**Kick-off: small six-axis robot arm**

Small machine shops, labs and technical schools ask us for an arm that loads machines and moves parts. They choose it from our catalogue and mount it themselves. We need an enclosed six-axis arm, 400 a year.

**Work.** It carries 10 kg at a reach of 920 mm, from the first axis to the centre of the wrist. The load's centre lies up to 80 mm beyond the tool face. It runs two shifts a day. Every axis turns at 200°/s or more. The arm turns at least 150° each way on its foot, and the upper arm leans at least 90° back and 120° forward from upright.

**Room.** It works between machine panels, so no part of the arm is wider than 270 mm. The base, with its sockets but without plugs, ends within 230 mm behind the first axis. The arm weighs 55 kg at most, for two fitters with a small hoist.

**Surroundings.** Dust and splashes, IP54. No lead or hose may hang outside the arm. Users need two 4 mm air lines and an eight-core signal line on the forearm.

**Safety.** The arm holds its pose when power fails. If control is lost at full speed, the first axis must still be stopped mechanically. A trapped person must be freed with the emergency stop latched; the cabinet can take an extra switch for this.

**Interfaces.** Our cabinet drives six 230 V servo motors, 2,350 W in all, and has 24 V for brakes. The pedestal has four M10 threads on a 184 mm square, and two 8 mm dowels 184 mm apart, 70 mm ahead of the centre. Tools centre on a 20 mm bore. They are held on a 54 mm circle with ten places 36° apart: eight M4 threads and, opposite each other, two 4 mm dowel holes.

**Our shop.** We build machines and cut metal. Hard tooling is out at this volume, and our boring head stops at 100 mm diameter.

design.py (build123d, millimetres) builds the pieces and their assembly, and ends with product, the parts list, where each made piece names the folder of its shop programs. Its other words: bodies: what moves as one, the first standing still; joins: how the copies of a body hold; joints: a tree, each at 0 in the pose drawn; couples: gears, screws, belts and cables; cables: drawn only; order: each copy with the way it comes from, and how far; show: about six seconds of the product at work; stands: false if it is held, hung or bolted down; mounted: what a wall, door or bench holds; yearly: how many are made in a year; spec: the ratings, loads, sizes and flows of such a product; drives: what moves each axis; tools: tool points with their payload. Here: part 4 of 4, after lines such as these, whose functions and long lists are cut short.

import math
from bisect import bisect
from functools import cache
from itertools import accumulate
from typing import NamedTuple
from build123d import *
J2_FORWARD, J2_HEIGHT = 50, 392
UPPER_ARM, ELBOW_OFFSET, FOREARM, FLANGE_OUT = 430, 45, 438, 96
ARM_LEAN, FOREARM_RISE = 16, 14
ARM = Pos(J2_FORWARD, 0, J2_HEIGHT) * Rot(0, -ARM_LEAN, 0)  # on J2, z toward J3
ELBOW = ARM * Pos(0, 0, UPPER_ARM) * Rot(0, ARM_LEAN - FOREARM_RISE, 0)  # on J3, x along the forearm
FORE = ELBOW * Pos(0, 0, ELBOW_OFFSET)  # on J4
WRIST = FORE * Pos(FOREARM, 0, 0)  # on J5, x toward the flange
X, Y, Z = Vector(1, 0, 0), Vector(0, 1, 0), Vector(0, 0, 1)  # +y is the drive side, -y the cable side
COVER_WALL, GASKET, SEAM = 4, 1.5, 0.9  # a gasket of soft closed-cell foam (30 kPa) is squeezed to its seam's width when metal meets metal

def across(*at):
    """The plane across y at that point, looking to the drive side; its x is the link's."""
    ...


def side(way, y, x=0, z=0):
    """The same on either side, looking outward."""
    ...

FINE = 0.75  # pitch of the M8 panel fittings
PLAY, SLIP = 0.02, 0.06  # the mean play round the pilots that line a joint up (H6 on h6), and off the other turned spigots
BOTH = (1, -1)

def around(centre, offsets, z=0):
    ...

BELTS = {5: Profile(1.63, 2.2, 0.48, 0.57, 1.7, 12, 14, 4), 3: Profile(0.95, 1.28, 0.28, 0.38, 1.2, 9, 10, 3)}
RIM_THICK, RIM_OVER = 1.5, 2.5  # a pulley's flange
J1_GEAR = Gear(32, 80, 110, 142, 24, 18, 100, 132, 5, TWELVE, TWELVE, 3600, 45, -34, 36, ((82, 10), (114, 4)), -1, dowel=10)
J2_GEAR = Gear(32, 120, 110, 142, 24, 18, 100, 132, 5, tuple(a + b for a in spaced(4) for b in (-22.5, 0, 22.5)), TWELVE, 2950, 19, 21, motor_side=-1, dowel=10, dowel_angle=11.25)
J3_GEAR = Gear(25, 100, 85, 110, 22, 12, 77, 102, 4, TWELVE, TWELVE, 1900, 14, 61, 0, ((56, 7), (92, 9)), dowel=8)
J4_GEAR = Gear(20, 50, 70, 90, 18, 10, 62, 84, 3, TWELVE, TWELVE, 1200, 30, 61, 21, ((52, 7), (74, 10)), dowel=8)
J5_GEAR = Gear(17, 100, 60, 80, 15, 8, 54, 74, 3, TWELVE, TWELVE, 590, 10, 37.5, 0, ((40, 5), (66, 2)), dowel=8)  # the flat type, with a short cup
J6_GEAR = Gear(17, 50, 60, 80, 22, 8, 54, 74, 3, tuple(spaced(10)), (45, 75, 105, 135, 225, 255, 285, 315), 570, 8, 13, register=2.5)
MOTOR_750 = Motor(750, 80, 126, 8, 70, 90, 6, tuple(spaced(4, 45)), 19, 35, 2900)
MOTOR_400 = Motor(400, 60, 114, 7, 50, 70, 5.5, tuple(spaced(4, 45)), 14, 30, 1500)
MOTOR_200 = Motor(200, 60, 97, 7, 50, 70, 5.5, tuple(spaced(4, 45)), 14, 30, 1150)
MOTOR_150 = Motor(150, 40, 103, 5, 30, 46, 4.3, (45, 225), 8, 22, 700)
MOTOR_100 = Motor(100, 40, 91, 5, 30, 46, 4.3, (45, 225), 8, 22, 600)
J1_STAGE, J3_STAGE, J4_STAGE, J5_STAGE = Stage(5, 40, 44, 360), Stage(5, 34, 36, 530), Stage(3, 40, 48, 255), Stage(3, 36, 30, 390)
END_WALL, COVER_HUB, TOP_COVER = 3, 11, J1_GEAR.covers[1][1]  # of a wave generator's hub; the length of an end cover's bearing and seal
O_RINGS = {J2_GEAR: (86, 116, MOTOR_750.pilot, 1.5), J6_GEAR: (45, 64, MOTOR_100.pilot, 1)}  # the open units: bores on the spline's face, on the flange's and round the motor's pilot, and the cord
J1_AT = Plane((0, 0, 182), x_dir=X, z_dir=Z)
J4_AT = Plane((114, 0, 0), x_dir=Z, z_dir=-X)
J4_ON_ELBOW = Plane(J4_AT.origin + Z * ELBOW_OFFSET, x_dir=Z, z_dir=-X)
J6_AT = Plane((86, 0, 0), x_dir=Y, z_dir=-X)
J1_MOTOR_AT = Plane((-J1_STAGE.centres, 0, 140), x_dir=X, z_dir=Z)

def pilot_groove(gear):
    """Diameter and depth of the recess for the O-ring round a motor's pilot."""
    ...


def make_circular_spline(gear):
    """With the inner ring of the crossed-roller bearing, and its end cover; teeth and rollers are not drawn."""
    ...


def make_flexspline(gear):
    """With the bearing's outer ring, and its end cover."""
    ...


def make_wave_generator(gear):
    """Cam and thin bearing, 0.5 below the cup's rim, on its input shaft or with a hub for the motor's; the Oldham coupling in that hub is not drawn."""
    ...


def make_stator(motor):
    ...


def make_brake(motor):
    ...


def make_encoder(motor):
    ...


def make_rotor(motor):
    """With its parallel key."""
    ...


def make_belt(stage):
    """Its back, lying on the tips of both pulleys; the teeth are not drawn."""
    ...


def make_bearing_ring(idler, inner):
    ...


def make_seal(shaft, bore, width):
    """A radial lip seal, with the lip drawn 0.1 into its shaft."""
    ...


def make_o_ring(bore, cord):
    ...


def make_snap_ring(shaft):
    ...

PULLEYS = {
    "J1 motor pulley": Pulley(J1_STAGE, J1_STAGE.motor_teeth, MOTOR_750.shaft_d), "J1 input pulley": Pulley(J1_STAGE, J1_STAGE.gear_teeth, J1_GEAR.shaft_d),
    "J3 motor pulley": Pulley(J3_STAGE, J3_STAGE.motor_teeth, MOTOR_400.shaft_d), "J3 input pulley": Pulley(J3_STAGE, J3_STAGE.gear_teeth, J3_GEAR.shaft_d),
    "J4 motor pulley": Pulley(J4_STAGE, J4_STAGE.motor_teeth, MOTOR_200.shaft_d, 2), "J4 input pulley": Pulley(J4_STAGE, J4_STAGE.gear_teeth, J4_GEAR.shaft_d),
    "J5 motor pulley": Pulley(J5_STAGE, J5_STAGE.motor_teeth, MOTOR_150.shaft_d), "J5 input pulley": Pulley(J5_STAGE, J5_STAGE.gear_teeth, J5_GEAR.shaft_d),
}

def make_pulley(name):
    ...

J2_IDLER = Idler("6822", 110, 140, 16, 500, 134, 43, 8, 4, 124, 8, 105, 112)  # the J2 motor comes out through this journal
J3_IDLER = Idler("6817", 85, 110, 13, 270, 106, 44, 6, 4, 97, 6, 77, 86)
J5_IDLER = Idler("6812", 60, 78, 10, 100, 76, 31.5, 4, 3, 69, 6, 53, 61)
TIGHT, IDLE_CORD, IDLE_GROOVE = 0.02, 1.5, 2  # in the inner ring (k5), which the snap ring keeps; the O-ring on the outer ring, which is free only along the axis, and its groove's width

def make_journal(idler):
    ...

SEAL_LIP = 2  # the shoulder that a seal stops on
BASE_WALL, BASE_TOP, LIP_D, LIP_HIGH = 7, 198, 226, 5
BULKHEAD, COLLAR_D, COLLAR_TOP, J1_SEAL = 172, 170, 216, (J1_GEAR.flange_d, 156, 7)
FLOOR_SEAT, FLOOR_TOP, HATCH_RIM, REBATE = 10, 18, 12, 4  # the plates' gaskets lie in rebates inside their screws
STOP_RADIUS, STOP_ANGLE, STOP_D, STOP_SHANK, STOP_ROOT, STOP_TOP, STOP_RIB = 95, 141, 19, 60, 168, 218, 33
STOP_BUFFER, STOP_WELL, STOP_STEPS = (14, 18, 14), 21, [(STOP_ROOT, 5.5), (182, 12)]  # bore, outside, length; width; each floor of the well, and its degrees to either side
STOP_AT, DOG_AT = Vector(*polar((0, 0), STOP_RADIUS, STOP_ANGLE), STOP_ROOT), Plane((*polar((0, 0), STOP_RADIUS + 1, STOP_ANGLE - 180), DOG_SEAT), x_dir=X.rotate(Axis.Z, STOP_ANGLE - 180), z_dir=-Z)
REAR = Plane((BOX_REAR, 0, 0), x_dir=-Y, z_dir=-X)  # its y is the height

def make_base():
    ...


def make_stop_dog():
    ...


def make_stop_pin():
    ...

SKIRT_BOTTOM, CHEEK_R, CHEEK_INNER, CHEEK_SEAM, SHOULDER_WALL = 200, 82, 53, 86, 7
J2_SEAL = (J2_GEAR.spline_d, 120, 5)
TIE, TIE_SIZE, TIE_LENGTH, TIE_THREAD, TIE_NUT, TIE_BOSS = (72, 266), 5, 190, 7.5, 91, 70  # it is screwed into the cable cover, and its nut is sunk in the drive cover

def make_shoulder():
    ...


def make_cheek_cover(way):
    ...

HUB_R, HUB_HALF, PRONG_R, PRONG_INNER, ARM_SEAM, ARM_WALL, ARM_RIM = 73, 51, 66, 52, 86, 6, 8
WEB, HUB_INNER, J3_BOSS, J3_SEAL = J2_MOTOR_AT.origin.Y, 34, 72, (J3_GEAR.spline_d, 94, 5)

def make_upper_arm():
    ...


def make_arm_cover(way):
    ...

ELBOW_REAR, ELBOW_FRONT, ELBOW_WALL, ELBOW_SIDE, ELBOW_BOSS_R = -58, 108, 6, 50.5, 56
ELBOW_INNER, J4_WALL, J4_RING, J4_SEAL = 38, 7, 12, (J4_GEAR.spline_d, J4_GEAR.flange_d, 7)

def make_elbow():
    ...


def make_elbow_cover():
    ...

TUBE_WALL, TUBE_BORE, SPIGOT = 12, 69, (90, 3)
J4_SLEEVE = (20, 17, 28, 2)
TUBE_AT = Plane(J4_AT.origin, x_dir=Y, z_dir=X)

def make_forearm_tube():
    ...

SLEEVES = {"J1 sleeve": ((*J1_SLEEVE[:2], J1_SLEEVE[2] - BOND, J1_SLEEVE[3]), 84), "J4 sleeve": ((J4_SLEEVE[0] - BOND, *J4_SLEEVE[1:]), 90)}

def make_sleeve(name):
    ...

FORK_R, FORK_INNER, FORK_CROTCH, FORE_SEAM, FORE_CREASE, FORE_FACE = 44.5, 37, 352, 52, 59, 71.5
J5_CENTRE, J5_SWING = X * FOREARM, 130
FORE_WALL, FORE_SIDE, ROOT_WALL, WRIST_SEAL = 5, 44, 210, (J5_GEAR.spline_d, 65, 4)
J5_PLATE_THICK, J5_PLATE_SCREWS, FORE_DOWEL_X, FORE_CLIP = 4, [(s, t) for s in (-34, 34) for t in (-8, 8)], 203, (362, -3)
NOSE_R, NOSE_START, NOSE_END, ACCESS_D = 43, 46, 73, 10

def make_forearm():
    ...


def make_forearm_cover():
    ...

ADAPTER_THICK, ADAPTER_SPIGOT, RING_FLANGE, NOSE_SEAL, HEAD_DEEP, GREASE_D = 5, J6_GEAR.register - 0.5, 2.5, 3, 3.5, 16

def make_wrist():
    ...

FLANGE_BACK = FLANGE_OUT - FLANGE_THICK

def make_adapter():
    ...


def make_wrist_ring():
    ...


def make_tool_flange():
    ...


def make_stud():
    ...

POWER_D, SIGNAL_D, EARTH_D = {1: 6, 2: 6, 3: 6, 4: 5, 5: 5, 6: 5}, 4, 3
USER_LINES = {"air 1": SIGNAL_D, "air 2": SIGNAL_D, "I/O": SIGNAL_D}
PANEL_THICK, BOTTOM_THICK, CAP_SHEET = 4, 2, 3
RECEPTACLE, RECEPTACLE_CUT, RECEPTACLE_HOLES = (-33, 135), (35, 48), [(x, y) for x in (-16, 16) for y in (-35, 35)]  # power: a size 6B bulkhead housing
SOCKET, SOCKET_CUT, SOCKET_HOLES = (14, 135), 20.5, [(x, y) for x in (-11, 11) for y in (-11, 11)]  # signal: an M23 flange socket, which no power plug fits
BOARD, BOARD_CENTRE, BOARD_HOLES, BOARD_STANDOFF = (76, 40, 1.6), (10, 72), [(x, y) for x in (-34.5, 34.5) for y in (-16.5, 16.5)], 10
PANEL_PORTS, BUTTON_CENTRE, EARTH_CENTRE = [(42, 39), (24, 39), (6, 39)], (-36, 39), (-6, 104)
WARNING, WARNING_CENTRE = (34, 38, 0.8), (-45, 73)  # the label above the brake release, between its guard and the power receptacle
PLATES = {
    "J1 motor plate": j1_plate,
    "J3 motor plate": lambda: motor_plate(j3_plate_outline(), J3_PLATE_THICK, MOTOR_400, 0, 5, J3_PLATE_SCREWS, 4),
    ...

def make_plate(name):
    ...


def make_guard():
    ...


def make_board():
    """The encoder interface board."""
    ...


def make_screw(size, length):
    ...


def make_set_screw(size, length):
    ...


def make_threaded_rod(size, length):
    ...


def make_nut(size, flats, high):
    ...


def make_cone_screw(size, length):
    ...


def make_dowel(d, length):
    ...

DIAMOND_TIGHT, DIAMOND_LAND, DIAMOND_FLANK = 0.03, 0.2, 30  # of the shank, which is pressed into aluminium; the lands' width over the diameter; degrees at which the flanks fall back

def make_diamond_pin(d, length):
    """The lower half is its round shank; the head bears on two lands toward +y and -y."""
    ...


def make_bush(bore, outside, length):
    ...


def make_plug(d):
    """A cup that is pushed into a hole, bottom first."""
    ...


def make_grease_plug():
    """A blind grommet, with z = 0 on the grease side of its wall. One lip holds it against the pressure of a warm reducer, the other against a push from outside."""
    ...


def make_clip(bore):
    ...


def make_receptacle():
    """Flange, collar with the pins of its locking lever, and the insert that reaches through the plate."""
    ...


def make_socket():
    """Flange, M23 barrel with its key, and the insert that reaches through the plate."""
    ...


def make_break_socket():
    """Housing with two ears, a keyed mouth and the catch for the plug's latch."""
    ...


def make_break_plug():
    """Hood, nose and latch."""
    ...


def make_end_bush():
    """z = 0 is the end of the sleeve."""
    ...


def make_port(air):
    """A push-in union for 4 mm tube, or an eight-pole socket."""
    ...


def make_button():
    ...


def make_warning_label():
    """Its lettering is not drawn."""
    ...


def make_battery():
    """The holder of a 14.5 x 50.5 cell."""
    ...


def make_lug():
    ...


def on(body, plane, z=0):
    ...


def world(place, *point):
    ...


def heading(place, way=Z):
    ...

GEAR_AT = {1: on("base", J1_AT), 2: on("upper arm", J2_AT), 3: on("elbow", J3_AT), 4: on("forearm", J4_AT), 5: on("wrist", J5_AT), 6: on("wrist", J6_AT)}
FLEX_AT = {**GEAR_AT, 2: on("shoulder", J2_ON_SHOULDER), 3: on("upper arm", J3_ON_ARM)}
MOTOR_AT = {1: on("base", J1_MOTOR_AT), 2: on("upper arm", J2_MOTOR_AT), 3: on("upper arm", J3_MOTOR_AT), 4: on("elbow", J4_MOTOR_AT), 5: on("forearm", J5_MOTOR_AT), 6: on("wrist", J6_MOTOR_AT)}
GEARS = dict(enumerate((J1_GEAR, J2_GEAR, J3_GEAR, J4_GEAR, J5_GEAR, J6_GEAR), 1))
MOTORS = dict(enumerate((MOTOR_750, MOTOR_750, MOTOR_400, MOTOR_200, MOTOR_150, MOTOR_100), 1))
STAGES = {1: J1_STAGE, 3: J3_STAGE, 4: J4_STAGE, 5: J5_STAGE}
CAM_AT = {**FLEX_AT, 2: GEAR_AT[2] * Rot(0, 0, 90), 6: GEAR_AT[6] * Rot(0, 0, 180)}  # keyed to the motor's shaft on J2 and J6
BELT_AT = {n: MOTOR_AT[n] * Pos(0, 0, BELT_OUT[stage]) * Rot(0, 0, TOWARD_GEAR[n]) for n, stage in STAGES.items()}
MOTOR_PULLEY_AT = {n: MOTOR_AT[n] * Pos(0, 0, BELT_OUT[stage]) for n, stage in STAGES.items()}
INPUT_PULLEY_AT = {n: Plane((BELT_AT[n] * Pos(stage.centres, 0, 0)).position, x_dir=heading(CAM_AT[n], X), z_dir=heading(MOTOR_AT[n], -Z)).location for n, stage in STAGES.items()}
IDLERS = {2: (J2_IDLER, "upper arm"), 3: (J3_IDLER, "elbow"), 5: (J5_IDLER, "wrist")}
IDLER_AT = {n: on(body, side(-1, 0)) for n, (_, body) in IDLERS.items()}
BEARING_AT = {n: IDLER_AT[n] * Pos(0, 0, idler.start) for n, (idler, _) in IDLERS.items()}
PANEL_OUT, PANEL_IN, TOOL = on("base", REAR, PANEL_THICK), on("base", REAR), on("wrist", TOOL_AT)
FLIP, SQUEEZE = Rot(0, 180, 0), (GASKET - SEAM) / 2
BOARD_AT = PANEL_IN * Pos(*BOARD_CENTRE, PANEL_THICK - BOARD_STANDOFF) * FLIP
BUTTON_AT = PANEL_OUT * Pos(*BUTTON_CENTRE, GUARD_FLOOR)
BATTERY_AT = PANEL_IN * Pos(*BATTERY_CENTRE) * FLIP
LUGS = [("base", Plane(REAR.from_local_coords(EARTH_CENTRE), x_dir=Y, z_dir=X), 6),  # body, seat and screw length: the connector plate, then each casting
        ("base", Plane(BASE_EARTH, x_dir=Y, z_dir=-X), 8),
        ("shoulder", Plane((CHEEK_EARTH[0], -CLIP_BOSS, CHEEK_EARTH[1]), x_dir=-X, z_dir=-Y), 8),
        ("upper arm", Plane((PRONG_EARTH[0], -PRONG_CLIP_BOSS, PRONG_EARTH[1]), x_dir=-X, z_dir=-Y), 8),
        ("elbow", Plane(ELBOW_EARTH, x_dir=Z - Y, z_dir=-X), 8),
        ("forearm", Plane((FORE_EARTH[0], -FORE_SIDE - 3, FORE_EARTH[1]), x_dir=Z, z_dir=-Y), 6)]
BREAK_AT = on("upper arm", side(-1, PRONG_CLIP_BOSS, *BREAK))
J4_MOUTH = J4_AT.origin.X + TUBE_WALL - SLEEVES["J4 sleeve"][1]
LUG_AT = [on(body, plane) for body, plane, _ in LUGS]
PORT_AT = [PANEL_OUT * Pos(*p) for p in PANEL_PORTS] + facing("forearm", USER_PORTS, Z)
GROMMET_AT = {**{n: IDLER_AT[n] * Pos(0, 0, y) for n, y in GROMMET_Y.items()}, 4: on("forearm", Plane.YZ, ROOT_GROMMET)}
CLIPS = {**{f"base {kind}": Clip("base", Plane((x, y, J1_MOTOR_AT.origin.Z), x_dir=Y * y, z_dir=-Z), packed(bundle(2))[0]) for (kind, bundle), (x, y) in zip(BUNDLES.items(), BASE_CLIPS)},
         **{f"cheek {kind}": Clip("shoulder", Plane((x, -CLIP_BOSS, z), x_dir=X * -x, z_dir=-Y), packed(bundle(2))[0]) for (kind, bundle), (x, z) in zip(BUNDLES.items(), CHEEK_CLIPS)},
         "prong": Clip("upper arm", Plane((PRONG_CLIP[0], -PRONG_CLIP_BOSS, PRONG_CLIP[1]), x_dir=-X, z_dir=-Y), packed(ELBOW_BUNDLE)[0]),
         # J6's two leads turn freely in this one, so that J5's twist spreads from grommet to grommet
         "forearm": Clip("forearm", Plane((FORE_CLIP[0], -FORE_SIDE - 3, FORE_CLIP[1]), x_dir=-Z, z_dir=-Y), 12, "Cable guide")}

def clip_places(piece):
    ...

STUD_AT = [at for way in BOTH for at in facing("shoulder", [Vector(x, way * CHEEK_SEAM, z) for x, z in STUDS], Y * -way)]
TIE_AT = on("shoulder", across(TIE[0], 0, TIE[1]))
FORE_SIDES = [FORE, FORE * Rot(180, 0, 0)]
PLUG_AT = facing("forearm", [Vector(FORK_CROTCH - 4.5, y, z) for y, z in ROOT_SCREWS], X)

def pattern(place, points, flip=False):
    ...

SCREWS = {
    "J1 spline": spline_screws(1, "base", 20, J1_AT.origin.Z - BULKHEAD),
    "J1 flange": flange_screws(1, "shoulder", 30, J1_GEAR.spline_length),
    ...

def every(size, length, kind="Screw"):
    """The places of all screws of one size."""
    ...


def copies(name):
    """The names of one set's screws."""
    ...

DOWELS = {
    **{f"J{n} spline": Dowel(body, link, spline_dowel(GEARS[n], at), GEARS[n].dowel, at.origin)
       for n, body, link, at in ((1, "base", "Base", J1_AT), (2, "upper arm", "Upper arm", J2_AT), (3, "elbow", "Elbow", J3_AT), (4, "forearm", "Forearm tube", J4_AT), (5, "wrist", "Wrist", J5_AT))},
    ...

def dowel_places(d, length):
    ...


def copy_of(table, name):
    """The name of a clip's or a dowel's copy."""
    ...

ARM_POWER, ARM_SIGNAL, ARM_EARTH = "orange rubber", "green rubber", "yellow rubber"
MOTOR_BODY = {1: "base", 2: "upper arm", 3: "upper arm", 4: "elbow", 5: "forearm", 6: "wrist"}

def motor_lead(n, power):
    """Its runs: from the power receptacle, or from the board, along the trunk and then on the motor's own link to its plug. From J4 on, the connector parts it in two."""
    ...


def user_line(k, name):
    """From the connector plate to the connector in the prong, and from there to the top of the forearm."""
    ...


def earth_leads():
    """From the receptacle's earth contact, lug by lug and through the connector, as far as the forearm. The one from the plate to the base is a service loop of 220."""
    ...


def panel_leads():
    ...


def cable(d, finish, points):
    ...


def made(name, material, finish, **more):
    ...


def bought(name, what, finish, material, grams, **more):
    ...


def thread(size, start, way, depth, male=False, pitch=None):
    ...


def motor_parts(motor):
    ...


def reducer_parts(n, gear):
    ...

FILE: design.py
def pulley_part(name, pulley):
    what = f"timing pulley HTD {pulley.teeth}-{pulley.stage.pitch}M, {('one flange', 'two flanges')[pulley.flanges - 1]}, anodised, bore {pulley.bore} H7 with keyway and set screw hole"
    grams = round(2.7e-3 * math.pi * ((pulley.tip - pulley.belt.deep / 2) ** 2 - pulley.bore ** 2 / 4) * (pulley.belt.face + pulley.flanges * RIM_THICK))
    return bought(name, what, "aluminium", "aluminium", grams, threads=[thread(pulley.belt.set_screw, Y * pulley.tip, -Y, pulley.tip - pulley.bore / 2)])


def dowel_part(dowel):
    d, length = dowel.hole.d, dowel.length
    return bought(dowel.piece, f"diamond locating pin {d}x{length}, hardened and ground, shank {d + DIAMOND_TIGHT:.2f}, head {d - PLAY:.2f}", "steel", "steel", round(5.4e-3 * d * d * length, 1))


def idler_parts(n, idler):
    what = f"ball bearing {idler.name}-2RS C3 {idler.bore}x{idler.outside}x{idler.width}"
    return {**made(f"J{n} journal", C45, "nickel"), **bought(f"J{n} inner ring", what, "steel", "steel", round(0.4 * idler.grams)), **bought(f"J{n} outer ring", what, "steel", "steel", round(0.6 * idler.grams)),
            **bought(f"J{n} snap ring", f"snap ring for a {idler.bore} mm shaft", "blackened steel", "spring steel", round(idler.bore / 9), flexible=True),
            f"J{n} bearing O-ring": {"bought": f"ORING {idler.outside}x{IDLE_CORD}"}}


A356 = "aluminium A356"  # the six links are solution treated and aged to T6 before they are machined; this has no step of its own
A6061, A5052, C45, S235, CRMO, NBR, FOAM = "aluminium 6061-T6", "aluminium 5052-H32", "steel C45", "mild steel S235", "alloy steel 42CrMo4", "rubber NBR", "foam"
WHITE, GREY, WHITE_RUBBER = "#f4f4f6 paint", "#8f96a3 paint", "#f4f4f6 plastic"
SEALS = {"J1 seal": J1_SEAL, "J2 seal": J2_SEAL, "J3 seal": J3_SEAL, "J4 seal": J4_SEAL, "Wrist seal": WRIST_SEAL}  # slim sizes that the seal maker makes to order
O_RING_AT = {n: [at * Pos(0, 0, z + way * pilot_groove(GEARS[n])[1] / 2) for at, z, way in ((FLEX_AT[n], 0, 1), (FLEX_AT[n], GEARS[n].length, -1), (MOTOR_AT[n], 0, 1))] for n in (2, 6)}
PORT_THREAD = [thread(8, Vector(), -Z, 9, True, FINE)]
PIECES = [
    made("Base", A356, GREY), made("Cable cheek cover", A356, WHITE, threads=[thread(TIE_SIZE, Vector(TIE[0], -CHEEK_SEAM, TIE[1]), -Y, TIE_THREAD)]),
    *(made(name, A356, WHITE) for name in ("Shoulder", "Drive cheek cover", "Upper arm", "Drive arm cover", "Cable arm cover", "Elbow", "Elbow cover", "Forearm", "Forearm cover", "Wrist")),
    made("Forearm tube", A6061, WHITE), made("Nose seal", NBR, WHITE_RUBBER), made("Wrist ring", A6061, "black anodised aluminium"), made("Tool flange", C45, "nickel"), made("J6 adapter", A6061, "aluminium"),
    made("Button guard", A6061, "black anodised aluminium"),
    made("Cover stud", C45, "blackened steel"), *(made(name, S235, "blackened steel") for name in SLEEVES), *(made(name, CRMO, "blackened steel") for name in ("Stop pin", "Stop dog")),
    *(made(f"J{n} grommet", NBR, "black rubber") for n in sorted(GROMMET_AT)),
    *(made(f"J{n} motor plate", S235, "zinc steel") for n in STAGES), made("Reducer cap", S235, "zinc steel"), made("Connector plate", S235, GREY), made("Bottom plate", A5052, GREY),
    *(made(name, FOAM, "black rubber" if name.split()[0] in ("Bottom", "Connector") else WHITE_RUBBER) for name in PLATES if "gasket" in name), made("Encoder board", "FR4", "green plastic"),
    *(motor_parts(motor) for motor in MOTORS.values()), *(reducer_parts(n, gear) for n, gear in GEARS.items()), *(idler_parts(n, idler) for n, (idler, _) in IDLERS.items()),
    *(pulley_part(name, pulley) for name, pulley in PULLEYS.items()),
    *(bought(f"J{n} belt", f"timing belt HTD {stage.belt_length}-{stage.pitch}M-{BELTS[stage.pitch].width}", "black rubber", "rubber CR", round(stage.belt_length * stage.pitch / 100)) for n, stage in STAGES.items()),
    *(bought(name, "radial lip seal NBR {}x{}x{}".format(*size), "black rubber", NBR, round(size[0] / 6)) for name, size in SEALS.items()),
    *({f"J{n} {face} O-ring": {"bought": f"ORING {O_RINGS[GEARS[n]][k]}x{O_RINGS[GEARS[n]][-1]}"}} for n in O_RING_AT for k, face in enumerate(("spline", "flange", "motor"))),
    *({s.piece: {"bought": f"{'ISO4762' if s.kind == 'Screw' else 'ISO4026'} M{s.size}x{s.length}"}} for s in SCREWS.values() if s.kind != "Cone screw"),
    bought(SCREWS["stud locks"].piece, "set screw with cone point, ISO 4027 M5x8", "blackened steel", "steel", 0.7, threads=[thread(5, Vector(), -Z, 5.8, True)]),
    *(dowel_part(dowel) for dowel in DOWELS.values()),
    {"Cover dowel": {"bought": "ISO2338 4x10"}, "Standoff": {"bought": f"STANDOFF M3x{BOARD_STANDOFF}"}, "Tie rod": {"bought": f"ROD M{TIE_SIZE}x{TIE_LENGTH}"}, "Tie nut": {"bought": f"ISO4032 M{TIE_SIZE}"}},
    bought("Stop buffer", "polyurethane buffer sleeve {}x{}x{}, 90 Shore A".format(*STOP_BUFFER), "yellow rubber", "TPU", 2), bought("Grease plug", f"blind grommet for a {GREASE_D} mm hole in a {CAP_SHEET} mm wall", "grey rubber", NBR, 0.7),
    bought("Plug", f"sealing plug for a {ACCESS_D} mm hole", WHITE_RUBBER, NBR, 0.2),
    *(bought(clip.piece, f"P-clip {clip.bore} mm" + " with liner" * (clip.kind == "Cable clip"), "black plastic", "PA6", 2) for clip in CLIPS.values()),
    *(bought(f"Harness {half}", "modular connector, keyed and latched: 18 poles and earth 250 V 6 A, 26 screened poles 30 V 1.5 A, two 4 mm air couplings", "dark grey plastic", "PA6", grams) for half, grams in (("socket", 28), ("plug", 22))),
    bought("End bush", f"push-on end bush with rounded mouth for {J4_SLEEVE[0]} mm tube", "black plastic", "PA6", 2),
    bought("Signal socket", "flange socket M23, keyed 17-pole insert, screened, 50 V 5 A", "nickel", "brass", 45),
    bought("Power receptacle", "bulkhead connector size 6B, keyed 55-pole insert, 250 V 10 A", "grey paint", "aluminium", 130), bought("Air union", "push-in bulkhead union, 4 mm tube, M8x0.75", "nickel", "brass", 7, threads=PORT_THREAD),
    bought("IO socket", "panel socket 8-pole 30 V 1.5 A, M8x0.75", "nickel", "brass", 7, threads=PORT_THREAD), bought("Battery", "encoder battery 3.6 V ER14505 in its holder", "black plastic", "ABS", 28),
    bought("Brake release button", "sealed push button 24 V 1 A, M8x0.75", "black plastic", "brass", 6, threads=PORT_THREAD), bought("Earth lug", "ring terminal M4 with toothed washer", "tin", "copper", 1),
    bought("Warning label", "engraved label {}x{}x{}, two-ply ABS, self-adhesive: BRAKE RELEASE LETS THE ARM DROP. SLING OR PROP IT FIRST".format(*WARNING), "yellow plastic", "ABS", 1),
]


def one(*names):
    return [f"{name}-1" for name in names]


def some(name, *numbers):
    return [f"{name}-{k}" for k in numbers]


def motor_copy(part, n):
    return f"{part} {MOTORS[n].watts} W-{1 + (n == 2)}"


def reducer(n):
    return one(f"J{n} circular spline", f"J{n} flexspline", f"J{n} wave generator")


def clips(body):
    return [copy_of(CLIPS, name) for name, clip in CLIPS.items() if clip.body == body]


FOREARM_PORTS = ["Air union-3", "Air union-4", "IO socket-2"]


def bodies():
    """The base keeps what is not listed."""
    carried = {
        "base": one("Base"),
        "shoulder": one("Shoulder", "Drive cheek cover", "Cable cheek cover", "Stop dog", "J1 sleeve", "J1 flexspline", "J2 flexspline", "J2 flange O-ring", "Reducer cap", "J2 seal", "J2 outer ring", "J2 bearing O-ring") + some("Cheek gasket", 1, 2) + some("Cover stud", 1, 2, 3, 4)
        + ["Grease plug-2", *one("Tie rod", "Tie nut")],
        "upper arm": one("Upper arm", "Drive arm cover", "Cable arm cover", "J2 circular spline", "J2 spline O-ring", "J2 motor O-ring", "J2 grommet", "J2 journal", "J2 inner ring", "J2 snap ring", "J3 flexspline", "J3 seal", "J3 outer ring", "J3 bearing O-ring", "J3 motor plate", "J3 belt",
                         "Harness socket", "Harness plug") + some("Arm gasket", 1, 2),
        "elbow": one("Elbow", "Elbow cover", "Elbow gasket", "J3 circular spline", "J3 journal", "J3 inner ring", "J3 snap ring", "J4 flexspline", "J4 seal", "J4 belt", "J4 motor plate", "J3 grommet"),
        "forearm": one("Forearm", "Forearm tube", "J4 circular spline", "J4 sleeve", "End bush", "J5 flexspline", "Wrist seal", "J5 outer ring", "J5 bearing O-ring", "J5 motor plate", "J5 belt", "J4 grommet") + some("Plug", 1, 2, 3, 4) + FOREARM_PORTS
        + [copy for name in ("Forearm cover", "Forearm gasket", "Cover dowel") for copy in some(name, 1, 2)],
        "wrist": one("Wrist", "J5 circular spline", "J5 journal", "J5 inner ring", "J5 snap ring", "J6 adapter", "J6 flexspline", "J6 flange O-ring", "J6 motor O-ring", "J5 grommet", "Wrist ring", "Nose seal") + ["Wrist seal-2"],
        "flange": one("Tool flange", "Grease plug", "J6 circular spline", "J6 spline O-ring"),
    }
    for body in carried:
        carried[body] += clips(body) + [copy_of(DOWELS, name) for name, dowel in DOWELS.items() if dowel.body == body] + [f"Earth lug-{k}" for k, lug in enumerate(LUGS, 1) if lug[0] == body]
    for n, body in MOTOR_BODY.items():
        carried[body] += [motor_copy(part, n) for part in ("Stator", "Brake", "Encoder")]
        carried[f"J{n} rotor"] = [motor_copy("Rotor", n), f"J{n} motor pulley-1" if n in STAGES else f"J{n} wave generator-1"]
        if n in STAGES:
            carried[f"J{n} input"] = one(f"J{n} wave generator", f"J{n} input pulley")
    for name, screws in SCREWS.items():
        carried[screws.body] += copies(name)
    return carried


# ---------------------------------------------------------------- axes and drives
class Joint(NamedTuple):
    """Its range is measured from the upper arm upright and the forearm level."""
    on: str
    moves: str
    place: Location
    axis: Vector
    drawn: float
    least: float
    most: float
    speed: float
    rated: float
    peak: float
    ratio: int  # of the wave generator, seen from the link that carries the motor


# Rated: the motor's rated torque through its gearing at 70 to 72%, or the reducer's limit for mean torque if that is less (J2 281 N m, J3 140, J5 27). Peak: the reducer's limit for starting and stopping.
# Stretched out level with 10 kg at 100 from the flange, J3 holds 87 N m and J2 202; at rest that takes 0.8 of the J3 motor's 1.27 N m, and 1.7 of the J2 motor's 2.39.
# J5 lifts 20 N m there: through 84:1 at 70% that takes 0.34 of its motor's 0.48 N m.
JOINTS = {
    1: Joint("base", "shoulder", Pos(0, 0, BASE_TOP), Z, 0, -170, 170, 240, 147, 395, -J1_GEAR.ratio),  # its stop pin sets the speed
    2: Joint("shoulder", "upper arm", ARM, Y, -ARM_LEAN, -100, 135, 240, 205, 459, J2_GEAR.ratio),  # 4,800 rpm is the most that its reducer takes
    3: Joint("upper arm", "elbow", ELBOW, Y, ARM_LEAN - FOREARM_RISE, -200, 75, 330, 95, 204, J3_GEAR.ratio + 1),
    4: Joint("elbow", "forearm", GEAR_AT[4], -Z, 0, -190, 190, 450, 27, 73, J4_GEAR.ratio + 1),
    5: Joint("forearm", "wrist", WRIST, Y, 0, -J5_SWING, J5_SWING, 420, 27, 37, J5_GEAR.ratio + 1),
    6: Joint("wrist", "flange", GEAR_AT[6], -Z, 0, -360, 360, 600, 11, 33, J6_GEAR.ratio + 1),
}


def hinge(name, on_, moves, place, axis, **more):
    return {"name": name, "type": "hinge", "on": on_, "moves": moves, "at": world(place, 0, 0, 0), "axis": heading(place, axis), **more}


def joints():
    rows = [hinge(f"J{n}", j.on, j.moves, j.place, j.axis, range=[j.least - j.drawn, j.most - j.drawn]) for n, j in JOINTS.items()]
    rows += [hinge(f"J{n} rotor", MOTOR_BODY[n], f"J{n} rotor", MOTOR_AT[n], Z) for n in JOINTS]
    return rows + [hinge(f"J{n} input", MOTOR_BODY[n], f"J{n} input", INPUT_PULLEY_AT[n], -Z) for n in STAGES]


def couples():
    rows = [{"follows": f"J{n} input" if n in STAGES else f"J{n} rotor", "drive": f"J{n}", "ratio": j.ratio, "between": one(f"J{n} wave generator", f"J{n} flexspline" if n < 3 else f"J{n} circular spline"), "unit": True} for n, j in JOINTS.items()]
    return rows + [{"follows": f"J{n} rotor", "drive": f"J{n} input", "between": one(f"J{n} motor pulley", f"J{n} input pulley"), "belt": f"J{n} belt-1"} for n in STAGES]


def joins():
    pressed = [("J1 seal-1", "Base-1"), ("J2 seal-1", "Shoulder-1"), ("J3 seal-1", "Upper arm-1"), ("J4 seal-1", "Elbow-1"), ("Wrist seal-1", "Forearm-1"), ("Wrist seal-2", "Wrist ring-1"),
               ("Nose seal-1", "Wrist-1"), ("Grease plug-1", "Tool flange-1"), ("Grease plug-2", "Reducer cap-1"), one("Stop pin", "Base"), one("Stop dog", "Shoulder"), one("J4 grommet", "Forearm"), one("End bush", "J4 sleeve"),
               *(one(f"J{n} grommet", f"J{n} journal") for n in IDLERS), *((copy_of(DOWELS, name), f"{dowel.link}-1") for name, dowel in DOWELS.items()),
               *((copy, "Forearm-1") for copy in some("Plug", 1, 2, 3, 4) + some("Cover dowel", 1, 2)), *((copy, "Connector plate-1") for copy in some("Standoff", 1, 2, 3, 4)),
               *(one(f"J{n} inner ring", f"J{n} journal") for n in IDLERS)]
    bonded = [one("J1 sleeve", "Shoulder"), one("J4 sleeve", "Forearm tube"), one("Stop buffer", "Stop pin"), one("Warning label", "Connector plate"), one("Elbow gasket", "Elbow cover")]  # the covers' gaskets are self-adhesive
    for k, name in enumerate(("Drive", "Cable"), 1):
        bonded += [(f"Cheek gasket-{k}", f"{name} cheek cover-1"), (f"Arm gasket-{k}", f"{name} arm cover-1"), (f"Forearm gasket-{k}", f"Forearm cover-{k}")]
    return [[*pair, "press"] for pair in pressed] + [[*pair, "glue"] for pair in bonded] + [[*one(f"J{n} snap ring", f"J{n} journal"), "snap"] for n in IDLERS] + [[*one("Harness plug", "Harness socket"), "snap"]]


# ---------------------------------------------------------------- order of assembly
def put(names, way=None, travel=150, frame=Pos()):
    return {"put": names, **({"from": heading(frame, way), "travel": travel} if way else {})}


def steer(names, frame, *moves):
    """The moves lead from its place outward."""
    return {"put": names, "path": [[round(v, 2) for v in heading(frame, move)] for move in moves]}


def drive_in(name, travel=200):
    return put(copies(name), Z, travel, SCREWS[name].at[0])


def group(name, first, *steps):
    return {"group": name, "steps": [put(first), *steps]}


def pin_in(name):
    return put([copy_of(DOWELS, name)], Z, 80, DOWELS[name].at)


def earth_on(k):
    return [put(some("Earth lug", k), Z, 150, LUG_AT[k - 1]), drive_in(f"earth {k}")]


def motor_copies(n):
    return [motor_copy(part, n) for part in ("Stator", "Brake", "Encoder", "Rotor")]


def with_pulley(n, kind):
    return [put(one(f"J{n} {kind} pulley"), Z, 120, MOTOR_AT[n] if kind == "motor" or n in (3, 5) else INPUT_PULLEY_AT[n]), drive_in(f"J{n} {kind} pulley", 60)]


def belt_on(n):
    return {"put": one(f"J{n} belt"), "in_place": "wound"}  # an endless belt, looped on slack and tensioned by sliding the motor


def plated_motor(n, *more):
    return group(f"J{n} motor", motor_copies(n), put(one(f"J{n} motor plate"), Z, 60, MOTOR_AT[n]), drive_in(f"J{n} motor"), *with_pulley(n, "motor"), *more)


def idle_side(n):
    return [put(one(f"J{n} journal"), -Y), drive_in(f"J{n} journal"), put(one(f"J{n} bearing O-ring"), -Y), put(one(f"J{n} inner ring", f"J{n} outer ring"), -Y), put(one(f"J{n} snap ring"), -Y)]


def sealed_reducer(n):
    return group(f"J{n} reducer", reducer(n), put(one(f"J{n} spline O-ring"), -Z, 40, GEAR_AT[n]), put(one(f"J{n} flange O-ring"), Z, 40, GEAR_AT[n]))


def order():
    """The axes are zeroed on their blocks and holes before the covers go on; that has no step."""
    steps = [
        put(one("Base")), put(one("J1 seal"), Z), put(one("Stop pin"), Z), put(one("Stop buffer"), Z), pin_in("J1 spline"),
        group("shoulder", one("Shoulder"), put(one("Stop dog"), -Z), pin_in("J1 flange"), pin_in("J2 flange"), put(one("J1 sleeve"), -Z), put(reducer(1), -Z), drive_in("J1 flange"), *with_pulley(1, "input"), put(one("J2 seal"), Y)),
        put(["@shoulder"], Z), drive_in("J1 spline"),
        plated_motor(1), put(one("J1 belt"), -Z, 200), put(["@J1 motor"], -Z, 200), drive_in("J1 plate"),
        group("upper arm", one("Upper arm"), pin_in("J3 flange")), put(["@upper arm"], Z, 250, ARM), pin_in("J2 spline"), sealed_reducer(2), put(["@J2 reducer"], Y), drive_in("J2 spline"),
        group("J2 motor", motor_copies(2), put(one("J2 motor O-ring"), Y, 60)), put(["@J2 motor"], -Y, 220), drive_in("J2 motor"), drive_in("J2 shaft end"),
        *idle_side(2), put(one("Reducer cap"), Y), drive_in("J2 flange"), put(["Grease plug-2"], Y),
        put(one("J3 seal"), Y), put(one("Elbow"), Z, 200, ARM), pin_in("J3 spline"), put(reducer(3), Y), drive_in("J3 spline"), *idle_side(3), drive_in("J3 flange"), *with_pulley(3, "input"),
        plated_motor(3), put(["@J3 motor"], Y, 200), drive_in("J3 plate"), belt_on(3),
        pin_in("J4 flange"), group("J4 reducer", reducer(4), *with_pulley(4, "input")), put(["@J4 reducer"], X, 150, FORE), drive_in("J4 flange"), put(one("J4 seal"), X, 100, FORE),
        # The J4 belt is hung between the motor pulley's flanges on the bench; its free end, in view between the plate's ears, slides onto the input pulley's open end.
        plated_motor(4, steer(one("J4 belt"), FORE, -Z * J4_STAGE.centres, X * 40)), put(["@J4 motor"], -X, 200, FORE), drive_in("J4 plate"),
        group("tube", one("Forearm tube"), pin_in("J4 spline"), pin_in("forearm root")), put(["@tube"], X, 100, FORE), drive_in("J4 spline"), put(one("J4 sleeve"), X, 200, FORE), put(one("End bush"), -X, 150, FORE),
        group("forearm", one("Forearm"), pin_in("J5 flange"), put(FOREARM_PORTS, Z, 40, FORE)), put(["@forearm"], X, 100, FORE), drive_in("forearm root", 330), put(some("Plug", 1, 2, 3, 4), X, 160, FORE),
        put(one("Wrist seal"), Y), put(one("Wrist"), X, 150, FORE), pin_in("J5 spline"), put(reducer(5), Y), drive_in("J5 spline"), *idle_side(5), drive_in("J5 flange"), *with_pulley(5, "input"),
        plated_motor(5), put(["@J5 motor"], Y), drive_in("J5 plate"), belt_on(5),
        sealed_reducer(6), group("J6 cartridge", motor_copies(6), put(one("J6 motor O-ring"), X, 60, FORE), put(one("J6 adapter"), X, 60, FORE), drive_in("J6 motor"), put(["@J6 reducer"], X, 60, FORE), drive_in("J6 shaft end")), put(["@J6 cartridge"], X, 150, FORE),
        group("wrist ring", one("Wrist ring"), put(["Wrist seal-2"], X, 40, FORE)), put(["@wrist ring"], X, 60, FORE), drive_in("J6 flange"), put(one("Nose seal"), X, 60, FORE),
        group("tool flange", one("Tool flange"), put(one("Grease plug"), -X, 30, FORE)), put(["@tool flange"], X, 60, FORE), drive_in("J6 spline"),
        # Both harnesses are threaded from the cable prong through the open bores, their largest plugs first. Then the slit grommets and the clips go round them.
        put(one("Harness socket"), -Y), drive_in("harness socket"), steer(one("Harness plug"), ARM, Z * 15, -Y * 80),
        *(put(one(f"J{n} grommet"), -Y) for n in IDLERS), steer(one("J4 grommet"), FORE, X * 20, -Y * 120), *(step for k in (3, 4, 5, 6) for step in earth_on(k)),
    ]
    for body, way in (("base", -Z), ("shoulder", -Y), ("upper arm", -Y), ("forearm", -Y)):
        steps += [put(clips(body), way, 200), drive_in(f"{body} clips")]
    for k, (way, name) in enumerate(zip(BOTH, ("Drive", "Cable")), 1):
        steps += [group(f"{name} cheek cover", one(f"{name} cheek cover"), put(some("Cover stud", 2 * k - 1, 2 * k), Y * -way), drive_in(f"studs {k}"), put(some("Cheek gasket", k), Y * -way)), put([f"@{name} cheek cover"], Y * way),
                  group(f"{name} arm cover", one(f"{name} arm cover"), put(some("Arm gasket", k), Y * -way)), put([f"@{name} arm cover"], Y * way), drive_in(f"arm cover {way}"),
                  put(some("Cover dowel", k), Y * way), group(f"{name} forearm cover", some("Forearm cover", k), put(some("Forearm gasket", k), Y * -way)), put([f"@{name} forearm cover"], Y * way), drive_in(f"forearm cover {way}")]
    return steps + [
        drive_in("stud locks"), put(one("Tie rod"), Y, 250), put(one("Tie nut"), Y),
        group("elbow cover", one("Elbow cover"), put(one("Elbow gasket"), X, 60, FORE)), put(["@elbow cover"], -X, 60, FORE), drive_in("elbow cover"),
        group("connector plate", one("Connector plate"), put(some("Standoff", 1, 2, 3, 4), -X), put(one("Power receptacle", "Signal socket"), -X), drive_in("receptacles"), put(["Air union-1", "Air union-2", "IO socket-1"], -X),
              put(one("Button guard"), -X), put(one("Brake release button"), -X), put(one("Warning label"), -X), put(one("Encoder board"), X), drive_in("board"), put(one("Battery"), X), drive_in("battery"), *earth_on(1)),
        put(one("Connector gasket"), -X), *earth_on(2), put(["@connector plate"], -X), drive_in("connector plate"), put(one("Bottom gasket"), -Z), put(one("Bottom plate"), -Z), drive_in("bottom plate"),
    ]


if __name__ == "__main__":
    assembly = Compound(children=[
        Pos() * make_base(),  # Base-1
        Pos() * make_shoulder(),  # Shoulder-1
        Pos() * make_cheek_cover(1),  # Drive cheek cover-1
        Pos() * make_cheek_cover(-1),  # Cable cheek cover-1
        ARM * make_upper_arm(),  # Upper arm-1
        ARM * make_arm_cover(1),  # Drive arm cover-1
        ARM * make_arm_cover(-1),  # Cable arm cover-1
        ELBOW * make_elbow(),  # Elbow-1
        ELBOW * make_elbow_cover(),  # Elbow cover-1
        on("forearm", TUBE_AT) * make_forearm_tube(),  # Forearm tube-1
        FORE * make_forearm(),  # Forearm-1
        *[at * make_forearm_cover() for at in FORE_SIDES],  # Forearm cover
        WRIST * make_wrist(),  # Wrist-1
        TOOL * make_adapter(),  # J6 adapter-1
        TOOL * make_wrist_ring(),  # Wrist ring-1
        TOOL * Pos(0, 0, NOSE_END - NOSE_SEAL) * make_plate("Nose seal"),  # Nose seal-1
        TOOL * Pos(0, 0, J6_AT.origin.X) * make_grease_plug(),  # Grease plug-1
        FLEX_AT[2] * Pos(0, 0, J2_GEAR.length) * make_grease_plug(),  # Grease plug-2
        TOOL * make_tool_flange(),  # Tool flange-1
        *[at * make_stud() for at in STUD_AT],  # Cover stud
        on("shoulder", J1_AT, J1_GEAR.length + TOP_COVER) * make_sleeve("J1 sleeve"),  # J1 sleeve-1
        on("forearm", TUBE_AT, TUBE_WALL) * make_sleeve("J4 sleeve"),  # J4 sleeve-1
        Pos(0, 0, J1_MOTOR_AT.origin.Z) * make_plate("J1 motor plate"),  # J1 motor plate-1
        MOTOR_AT[3] * make_plate("J3 motor plate"),  # J3 motor plate-1
        MOTOR_AT[4] * make_plate("J4 motor plate"),  # J4 motor plate-1
        MOTOR_AT[5] * make_plate("J5 motor plate"),  # J5 motor plate-1
        FLEX_AT[2] * Pos(0, 0, J2_GEAR.length) * make_plate("Reducer cap"),  # Reducer cap-1
        PANEL_IN * make_plate("Connector plate"),  # Connector plate-1
        Pos(0, 0, FLOOR_SEAT - BOTTOM_THICK) * make_plate("Bottom plate"),  # Bottom plate-1
        Pos(0, 0, FLOOR_SEAT - SQUEEZE) * make_plate("Bottom gasket"),  # Bottom gasket-1
        on("base", REAR, -SEAM - SQUEEZE) * make_plate("Connector gasket"),  # Connector gasket-1
        *[on("shoulder", side(1, way * (CHEEK_SEAM + SEAM / 2)), -GASKET / 2) * make_plate("Cheek gasket") for way in BOTH],  # Cheek gasket
        *[on("upper arm", side(1, way * (ARM_SEAM + SEAM / 2)), -GASKET / 2) * make_plate("Arm gasket") for way in BOTH],  # Arm gasket
        on("elbow", Plane.YZ, ELBOW_REAR - SEAM - SQUEEZE) * make_plate("Elbow gasket"),  # Elbow gasket-1
        *[at * side(1, FORE_SEAM - SQUEEZE).location * make_plate("Forearm gasket") for at in FORE_SIDES],  # Forearm gasket
        GROMMET_AT[2] * make_plate("J2 grommet"),  # J2 grommet-1
        GROMMET_AT[3] * make_plate("J3 grommet"),  # J3 grommet-1
        GROMMET_AT[4] * make_plate("J4 grommet"),  # J4 grommet-1
        GROMMET_AT[5] * make_plate("J5 grommet"),  # J5 grommet-1
        Pos(STOP_AT) * make_stop_pin(),  # Stop pin-1
        DOG_AT.location * make_stop_dog(),  # Stop dog-1
        BOARD_AT * make_board(),  # Encoder board-1
        *[MOTOR_AT[n] * make_stator(MOTOR_750) for n in (1, 2)],  # Stator 750 W
        *[MOTOR_AT[n] * make_brake(MOTOR_750) for n in (1, 2)],  # Brake 750 W
        *[MOTOR_AT[n] * make_encoder(MOTOR_750) for n in (1, 2)],  # Encoder 750 W
        *[MOTOR_AT[n] * make_rotor(MOTOR_750) for n in (1, 2)],  # Rotor 750 W
        MOTOR_AT[3] * make_stator(MOTOR_400),  # Stator 400 W-1
        MOTOR_AT[3] * make_brake(MOTOR_400),  # Brake 400 W-1
        MOTOR_AT[3] * make_encoder(MOTOR_400),  # Encoder 400 W-1
        MOTOR_AT[3] * make_rotor(MOTOR_400),  # Rotor 400 W-1
        MOTOR_AT[4] * make_stator(MOTOR_200),  # Stator 200 W-1

        MOTOR_AT[4] * make_brake(MOTOR_200),  # Brake 200 W-1
        MOTOR_AT[4] * make_encoder(MOTOR_200),  # Encoder 200 W-1
        MOTOR_AT[4] * make_rotor(MOTOR_200),  # Rotor 200 W-1
        MOTOR_AT[5] * make_stator(MOTOR_150),  # Stator 150 W-1
        MOTOR_AT[5] * make_brake(MOTOR_150),  # Brake 150 W-1
        MOTOR_AT[5] * make_encoder(MOTOR_150),  # Encoder 150 W-1
        MOTOR_AT[5] * make_rotor(MOTOR_150),  # Rotor 150 W-1
        MOTOR_AT[6] * make_stator(MOTOR_100),  # Stator 100 W-1
        MOTOR_AT[6] * make_brake(MOTOR_100),  # Brake 100 W-1
        MOTOR_AT[6] * make_encoder(MOTOR_100),  # Encoder 100 W-1
        MOTOR_AT[6] * make_rotor(MOTOR_100),  # Rotor 100 W-1
        GEAR_AT[1] * make_circular_spline(J1_GEAR),  # J1 circular spline-1
        FLEX_AT[1] * make_flexspline(J1_GEAR),  # J1 flexspline-1
        CAM_AT[1] * make_wave_generator(J1_GEAR),  # J1 wave generator-1
        GEAR_AT[2] * make_circular_spline(J2_GEAR),  # J2 circular spline-1
        FLEX_AT[2] * make_flexspline(J2_GEAR),  # J2 flexspline-1
        CAM_AT[2] * make_wave_generator(J2_GEAR),  # J2 wave generator-1
        GEAR_AT[3] * make_circular_spline(J3_GEAR),  # J3 circular spline-1
        FLEX_AT[3] * make_flexspline(J3_GEAR),  # J3 flexspline-1
        CAM_AT[3] * make_wave_generator(J3_GEAR),  # J3 wave generator-1
        GEAR_AT[4] * make_circular_spline(J4_GEAR),  # J4 circular spline-1
        FLEX_AT[4] * make_flexspline(J4_GEAR),  # J4 flexspline-1
        CAM_AT[4] * make_wave_generator(J4_GEAR),  # J4 wave generator-1
        GEAR_AT[5] * make_circular_spline(J5_GEAR),  # J5 circular spline-1
        FLEX_AT[5] * make_flexspline(J5_GEAR),  # J5 flexspline-1
        CAM_AT[5] * make_wave_generator(J5_GEAR),  # J5 wave generator-1
        GEAR_AT[6] * make_circular_spline(J6_GEAR),  # J6 circular spline-1
        FLEX_AT[6] * make_flexspline(J6_GEAR),  # J6 flexspline-1
        CAM_AT[6] * make_wave_generator(J6_GEAR),  # J6 wave generator-1
        MOTOR_PULLEY_AT[1] * make_pulley("J1 motor pulley"),  # J1 motor pulley-1
        INPUT_PULLEY_AT[1] * make_pulley("J1 input pulley"),  # J1 input pulley-1
        BELT_AT[1] * make_belt(J1_STAGE),  # J1 belt-1
        MOTOR_PULLEY_AT[3] * make_pulley("J3 motor pulley"),  # J3 motor pulley-1
        INPUT_PULLEY_AT[3] * make_pulley("J3 input pulley"),  # J3 input pulley-1
        BELT_AT[3] * make_belt(J3_STAGE),  # J3 belt-1
        MOTOR_PULLEY_AT[4] * make_pulley("J4 motor pulley"),  # J4 motor pulley-1
        INPUT_PULLEY_AT[4] * make_pulley("J4 input pulley"),  # J4 input pulley-1
        BELT_AT[4] * make_belt(J4_STAGE),  # J4 belt-1
        MOTOR_PULLEY_AT[5] * make_pulley("J5 motor pulley"),  # J5 motor pulley-1
        INPUT_PULLEY_AT[5] * make_pulley("J5 input pulley"),  # J5 input pulley-1
        BELT_AT[5] * make_belt(J5_STAGE),  # J5 belt-1
        IDLER_AT[2] * make_journal(J2_IDLER),  # J2 journal-1
        BEARING_AT[2] * make_bearing_ring(J2_IDLER, True),  # J2 inner ring-1
        BEARING_AT[2] * make_bearing_ring(J2_IDLER, False),  # J2 outer ring-1
        BEARING_AT[2] * Pos(0, 0, J2_IDLER.width) * make_snap_ring(J2_IDLER.bore),  # J2 snap ring-1
        BEARING_AT[2] * Pos(0, 0, J2_IDLER.width / 2) * make_o_ring(J2_IDLER.outside, IDLE_CORD),  # J2 bearing O-ring-1
        IDLER_AT[3] * make_journal(J3_IDLER),  # J3 journal-1
        BEARING_AT[3] * make_bearing_ring(J3_IDLER, True),  # J3 inner ring-1
        BEARING_AT[3] * make_bearing_ring(J3_IDLER, False),  # J3 outer ring-1
        BEARING_AT[3] * Pos(0, 0, J3_IDLER.width) * make_snap_ring(J3_IDLER.bore),  # J3 snap ring-1
        BEARING_AT[3] * Pos(0, 0, J3_IDLER.width / 2) * make_o_ring(J3_IDLER.outside, IDLE_CORD),  # J3 bearing O-ring-1
        IDLER_AT[5] * make_journal(J5_IDLER),  # J5 journal-1
        BEARING_AT[5] * make_bearing_ring(J5_IDLER, True),  # J5 inner ring-1
        BEARING_AT[5] * make_bearing_ring(J5_IDLER, False),  # J5 outer ring-1
        BEARING_AT[5] * Pos(0, 0, J5_IDLER.width) * make_snap_ring(J5_IDLER.bore),  # J5 snap ring-1
        BEARING_AT[5] * Pos(0, 0, J5_IDLER.width / 2) * make_o_ring(J5_IDLER.outside, IDLE_CORD),  # J5 bearing O-ring-1
        O_RING_AT[2][0] * make_o_ring(O_RINGS[J2_GEAR][0], O_RINGS[J2_GEAR][-1]),  # J2 spline O-ring-1
        O_RING_AT[2][1] * make_o_ring(O_RINGS[J2_GEAR][1], O_RINGS[J2_GEAR][-1]),  # J2 flange O-ring-1
        O_RING_AT[2][2] * make_o_ring(O_RINGS[J2_GEAR][2], O_RINGS[J2_GEAR][-1]),  # J2 motor O-ring-1
        O_RING_AT[6][0] * make_o_ring(O_RINGS[J6_GEAR][0], O_RINGS[J6_GEAR][-1]),  # J6 spline O-ring-1
        O_RING_AT[6][1] * make_o_ring(O_RINGS[J6_GEAR][1], O_RINGS[J6_GEAR][-1]),  # J6 flange O-ring-1
        O_RING_AT[6][2] * make_o_ring(O_RINGS[J6_GEAR][2], O_RINGS[J6_GEAR][-1]),  # J6 motor O-ring-1
        Pos(0, 0, COLLAR_TOP - J1_SEAL[2] - 1) * make_seal(*J1_SEAL),  # J1 seal-1
        on("shoulder", across(J2_FORWARD, CHEEK_INNER + SEAL_LIP, J2_HEIGHT)) * make_seal(*J2_SEAL),  # J2 seal-1
        on("upper arm", across(0, PRONG_INNER + SEAL_LIP, UPPER_ARM)) * make_seal(*J3_SEAL),  # J3 seal-1
        on("elbow", J4_ON_ELBOW, J4_AT.origin.X - ELBOW_FRONT + 1) * make_seal(*J4_SEAL),  # J4 seal-1
        on("forearm", across(FOREARM, FORK_INNER + SEAL_LIP, 0)) * make_seal(*WRIST_SEAL),  # Wrist seal-1
        TOOL * Pos(0, 0, FLANGE_BACK - 1) * FLIP * make_seal(*WRIST_SEAL),  # Wrist seal-2
        Pos(STOP_AT.X, STOP_AT.Y, STOP_TOP - STOP_BUFFER[2]) * make_bush(*STOP_BUFFER),  # Stop buffer-1
        *[at * make_diamond_pin(3, 8) for at in dowel_places(3, 8)],  # Dowel 3x8
        *[at * make_diamond_pin(4, 8) for at in dowel_places(4, 8)],  # Dowel 4x8
        *[at * make_diamond_pin(5, 10) for at in dowel_places(5, 10)],  # Dowel 5x10
        *[at * side(1, FORE_SEAM - 6, FORE_DOWEL_X).location * make_dowel(4, 10) for at in FORE_SIDES],  # Cover dowel
        *[at * make_plug(ACCESS_D) for at in PLUG_AT],  # Plug
        *[at * make_clip(13) for at in clip_places("Cable clip 13")],  # Cable clip 13
        *[at * make_clip(15) for at in clip_places("Cable clip 15")],  # Cable clip 15
        *[at * make_clip(17) for at in clip_places("Cable clip 17")],  # Cable clip 17
        *[at * make_clip(12) for at in clip_places("Cable guide 12")],  # Cable guide 12
        BREAK_AT * make_break_socket(),  # Harness socket-1
        BREAK_AT * make_break_plug(),  # Harness plug-1
        on("forearm", Plane.YZ, J4_MOUTH) * make_end_bush(),  # End bush-1
        PANEL_OUT * Pos(*RECEPTACLE) * make_receptacle(),  # Power receptacle-1
        PANEL_OUT * Pos(*SOCKET) * make_socket(),  # Signal socket-1
        *[PORT_AT[k] * make_port(True) for k in (0, 1, 3, 4)],  # Air union
        *[PORT_AT[k] * make_port(False) for k in (2, 5)],  # IO socket
        *[at * make_bush(3, 4.2, BOARD_STANDOFF) for at in pattern(PANEL_OUT, around(BOARD_CENTRE, BOARD_HOLES), True)],  # Standoff
        PANEL_OUT * Pos(*BUTTON_CENTRE) * make_guard(),  # Button guard-1
        BUTTON_AT * make_button(),  # Brake release button-1
        BATTERY_AT * make_battery(),  # Battery-1
        PANEL_OUT * Pos(*WARNING_CENTRE) * make_warning_label(),  # Warning label-1
        *[at * make_lug() for at in LUG_AT],  # Earth lug
        TIE_AT * Pos(0, 0, TIE_LENGTH - CHEEK_SEAM - TIE_THREAD) * make_threaded_rod(TIE_SIZE, TIE_LENGTH),  # Tie rod-1
        TIE_AT * Pos(0, 0, TIE_NUT) * make_nut(TIE_SIZE, 8, 4.7),  # Tie nut-1
        *[at * make_cone_screw(5, 8) for at in every(5, 8, "Cone screw")],  # Cone screw M5x8
        *[at * make_screw(3, 6) for at in every(3, 6)],  # Screw M3x6
        *[at * make_screw(3, 8) for at in every(3, 8)],  # Screw M3x8
        *[at * make_screw(3, 10) for at in every(3, 10)],  # Screw M3x10
        *[at * make_screw(3, 12) for at in every(3, 12)],  # Screw M3x12
        *[at * make_screw(3, 14) for at in every(3, 14)],  # Screw M3x14
        *[at * make_screw(3, 16) for at in every(3, 16)],  # Screw M3x16
        *[at * make_screw(3, 20) for at in every(3, 20)],  # Screw M3x20
        *[at * make_screw(3, 25) for at in every(3, 25)],  # Screw M3x25
        *[at * make_screw(4, 6) for at in every(4, 6)],  # Screw M4x6
        *[at * make_screw(4, 8) for at in every(4, 8)],  # Screw M4x8
        *[at * make_screw(4, 10) for at in every(4, 10)],  # Screw M4x10
        *[at * make_screw(4, 12) for at in every(4, 12)],  # Screw M4x12
        *[at * make_screw(4, 16) for at in every(4, 16)],  # Screw M4x16
        *[at * make_screw(4, 20) for at in every(4, 20)],  # Screw M4x20
        *[at * make_screw(5, 12) for at in every(5, 12)],  # Screw M5x12
        *[at * make_screw(5, 14) for at in every(5, 14)],  # Screw M5x14
        *[at * make_screw(5, 16) for at in every(5, 16)],  # Screw M5x16
        *[at * make_screw(5, 20) for at in every(5, 20)],  # Screw M5x20
        *[at * make_screw(5, 25) for at in every(5, 25)],  # Screw M5x25
        *[at * make_screw(5, 30) for at in every(5, 30)],  # Screw M5x30
        *[at * make_set_screw(3, 5) for at in every(3, 5, "Set screw")],  # Set screw M3x5
        *[at * make_set_screw(3, 8) for at in every(3, 8, "Set screw")],  # Set screw M3x8
        *[at * make_set_screw(4, 8) for at in every(4, 8, "Set screw")],  # Set screw M4x8
    ])

product = {
    "name": "Enclosed six-axis robot arm, 10 kg, 920 mm",
    "yearly": 400,
    "pieces": {name: piece for pieces in PIECES for name, piece in pieces.items()},
    "bodies": bodies(),
    "joins": joins(),
    "joints": joints(),
    "couples": couples(),
    "drives": [{"joint": f"J{n}", "by": [motor_copy("Stator", n), motor_copy("Rotor", n)], "rated": j.rated, "peak": j.peak, "speed": j.speed, "brake": True} for n, j in JOINTS.items()],
    "tools": [{"on": "Tool flange-1", "at": world(WRIST, FLANGE_OUT, 0, 0), "payload_kg": 10}],
    # Rails, all fused in the cabinet, whose two-channel stop circuit cuts the amplifiers and the brake supply:
    #   230 V three-phase from six amplifiers, by the power receptacle (10 A pins): J1, J2 4.2 A (13 peak, on two pins a phase); J3 2.6 A (8); J4 1.6 A (5); J5 1.6 A (5); J6 1.1 A (3.3)
    #   24 V 2.2 A for the brakes, one output each, by the power receptacle
    #   24 V 0.5 A to free a trapped person, from a supply ahead of the stop circuit: it runs through the guarded button on the plate to the one brake that a key switch in the cabinet chooses.
    #   That switch cuts the amplifiers, and the brake is lifted only while the button is held, with an emergency stop latched too.
    #   5 V 0.9 A for the encoders, by the signal socket, the grey link and a fuse on the board; 3.6 V 0.3 mA from the battery, through a fuse and a Schottky diode for each encoder (3.4 V there)
    # Each motor has an orange lead (U, V, W, earth, and two brake cores) and a green one from its keyed plug on the board (5 V, 0 V, battery, data pair, screen).
    # Two air tubes and an eight-core I/O line run from the connector plate to the top of the forearm.
    # Yellow 1.5 mm2 leads bond the connector plate, base, shoulder, upper arm, elbow and forearm, beside the motors' own earth cores; the wrist holds only J6's motor, and is earthed by its core.
    "cables": [*(cable(POWER_D[n], ARM_POWER, run) for n in JOINTS for run in motor_lead(n, True)), *(cable(SIGNAL_D, ARM_SIGNAL, run) for n in JOINTS for run in motor_lead(n, False)),
               *(cable(d, "grey rubber" if name == "I/O" else "blue plastic", run) for k, (name, d) in enumerate(USER_LINES.items()) for run in user_line(k, name)),
               *(cable(EARTH_D, ARM_EARTH, lead) for lead in earth_leads()), *(cable(*lead) for lead in panel_leads())],
    "order": order(),
    "show": [
        {"move": {"J1": -60, "J2": 45, "J3": 10, "J5": 45}, "seconds": 1.2}, {"move": {"J2": 66, "J3": 14, "J5": 26}, "seconds": 0.6}, {"move": {"J2": 30, "J3": 0, "J5": 70, "J6": -180}, "seconds": 0.8},
        {"move": {"J1": 110, "J4": 90, "J6": 180}, "seconds": 1.4}, {"move": {"J2": 60, "J3": 20, "J4": 0, "J5": 24}, "seconds": 0.8}, {"move": {f"J{n}": 0 for n in JOINTS}, "seconds": 1.3}],
    "stands": False,
    "mounted": ["Base-1"],
    "spec": {"grams": 48000, "volts": 230, "watts": 2350, "ip": 54, "loads": [{"on": "Tool flange-1", "newtons": 100, "way": [0, 0, -1]}]},
}
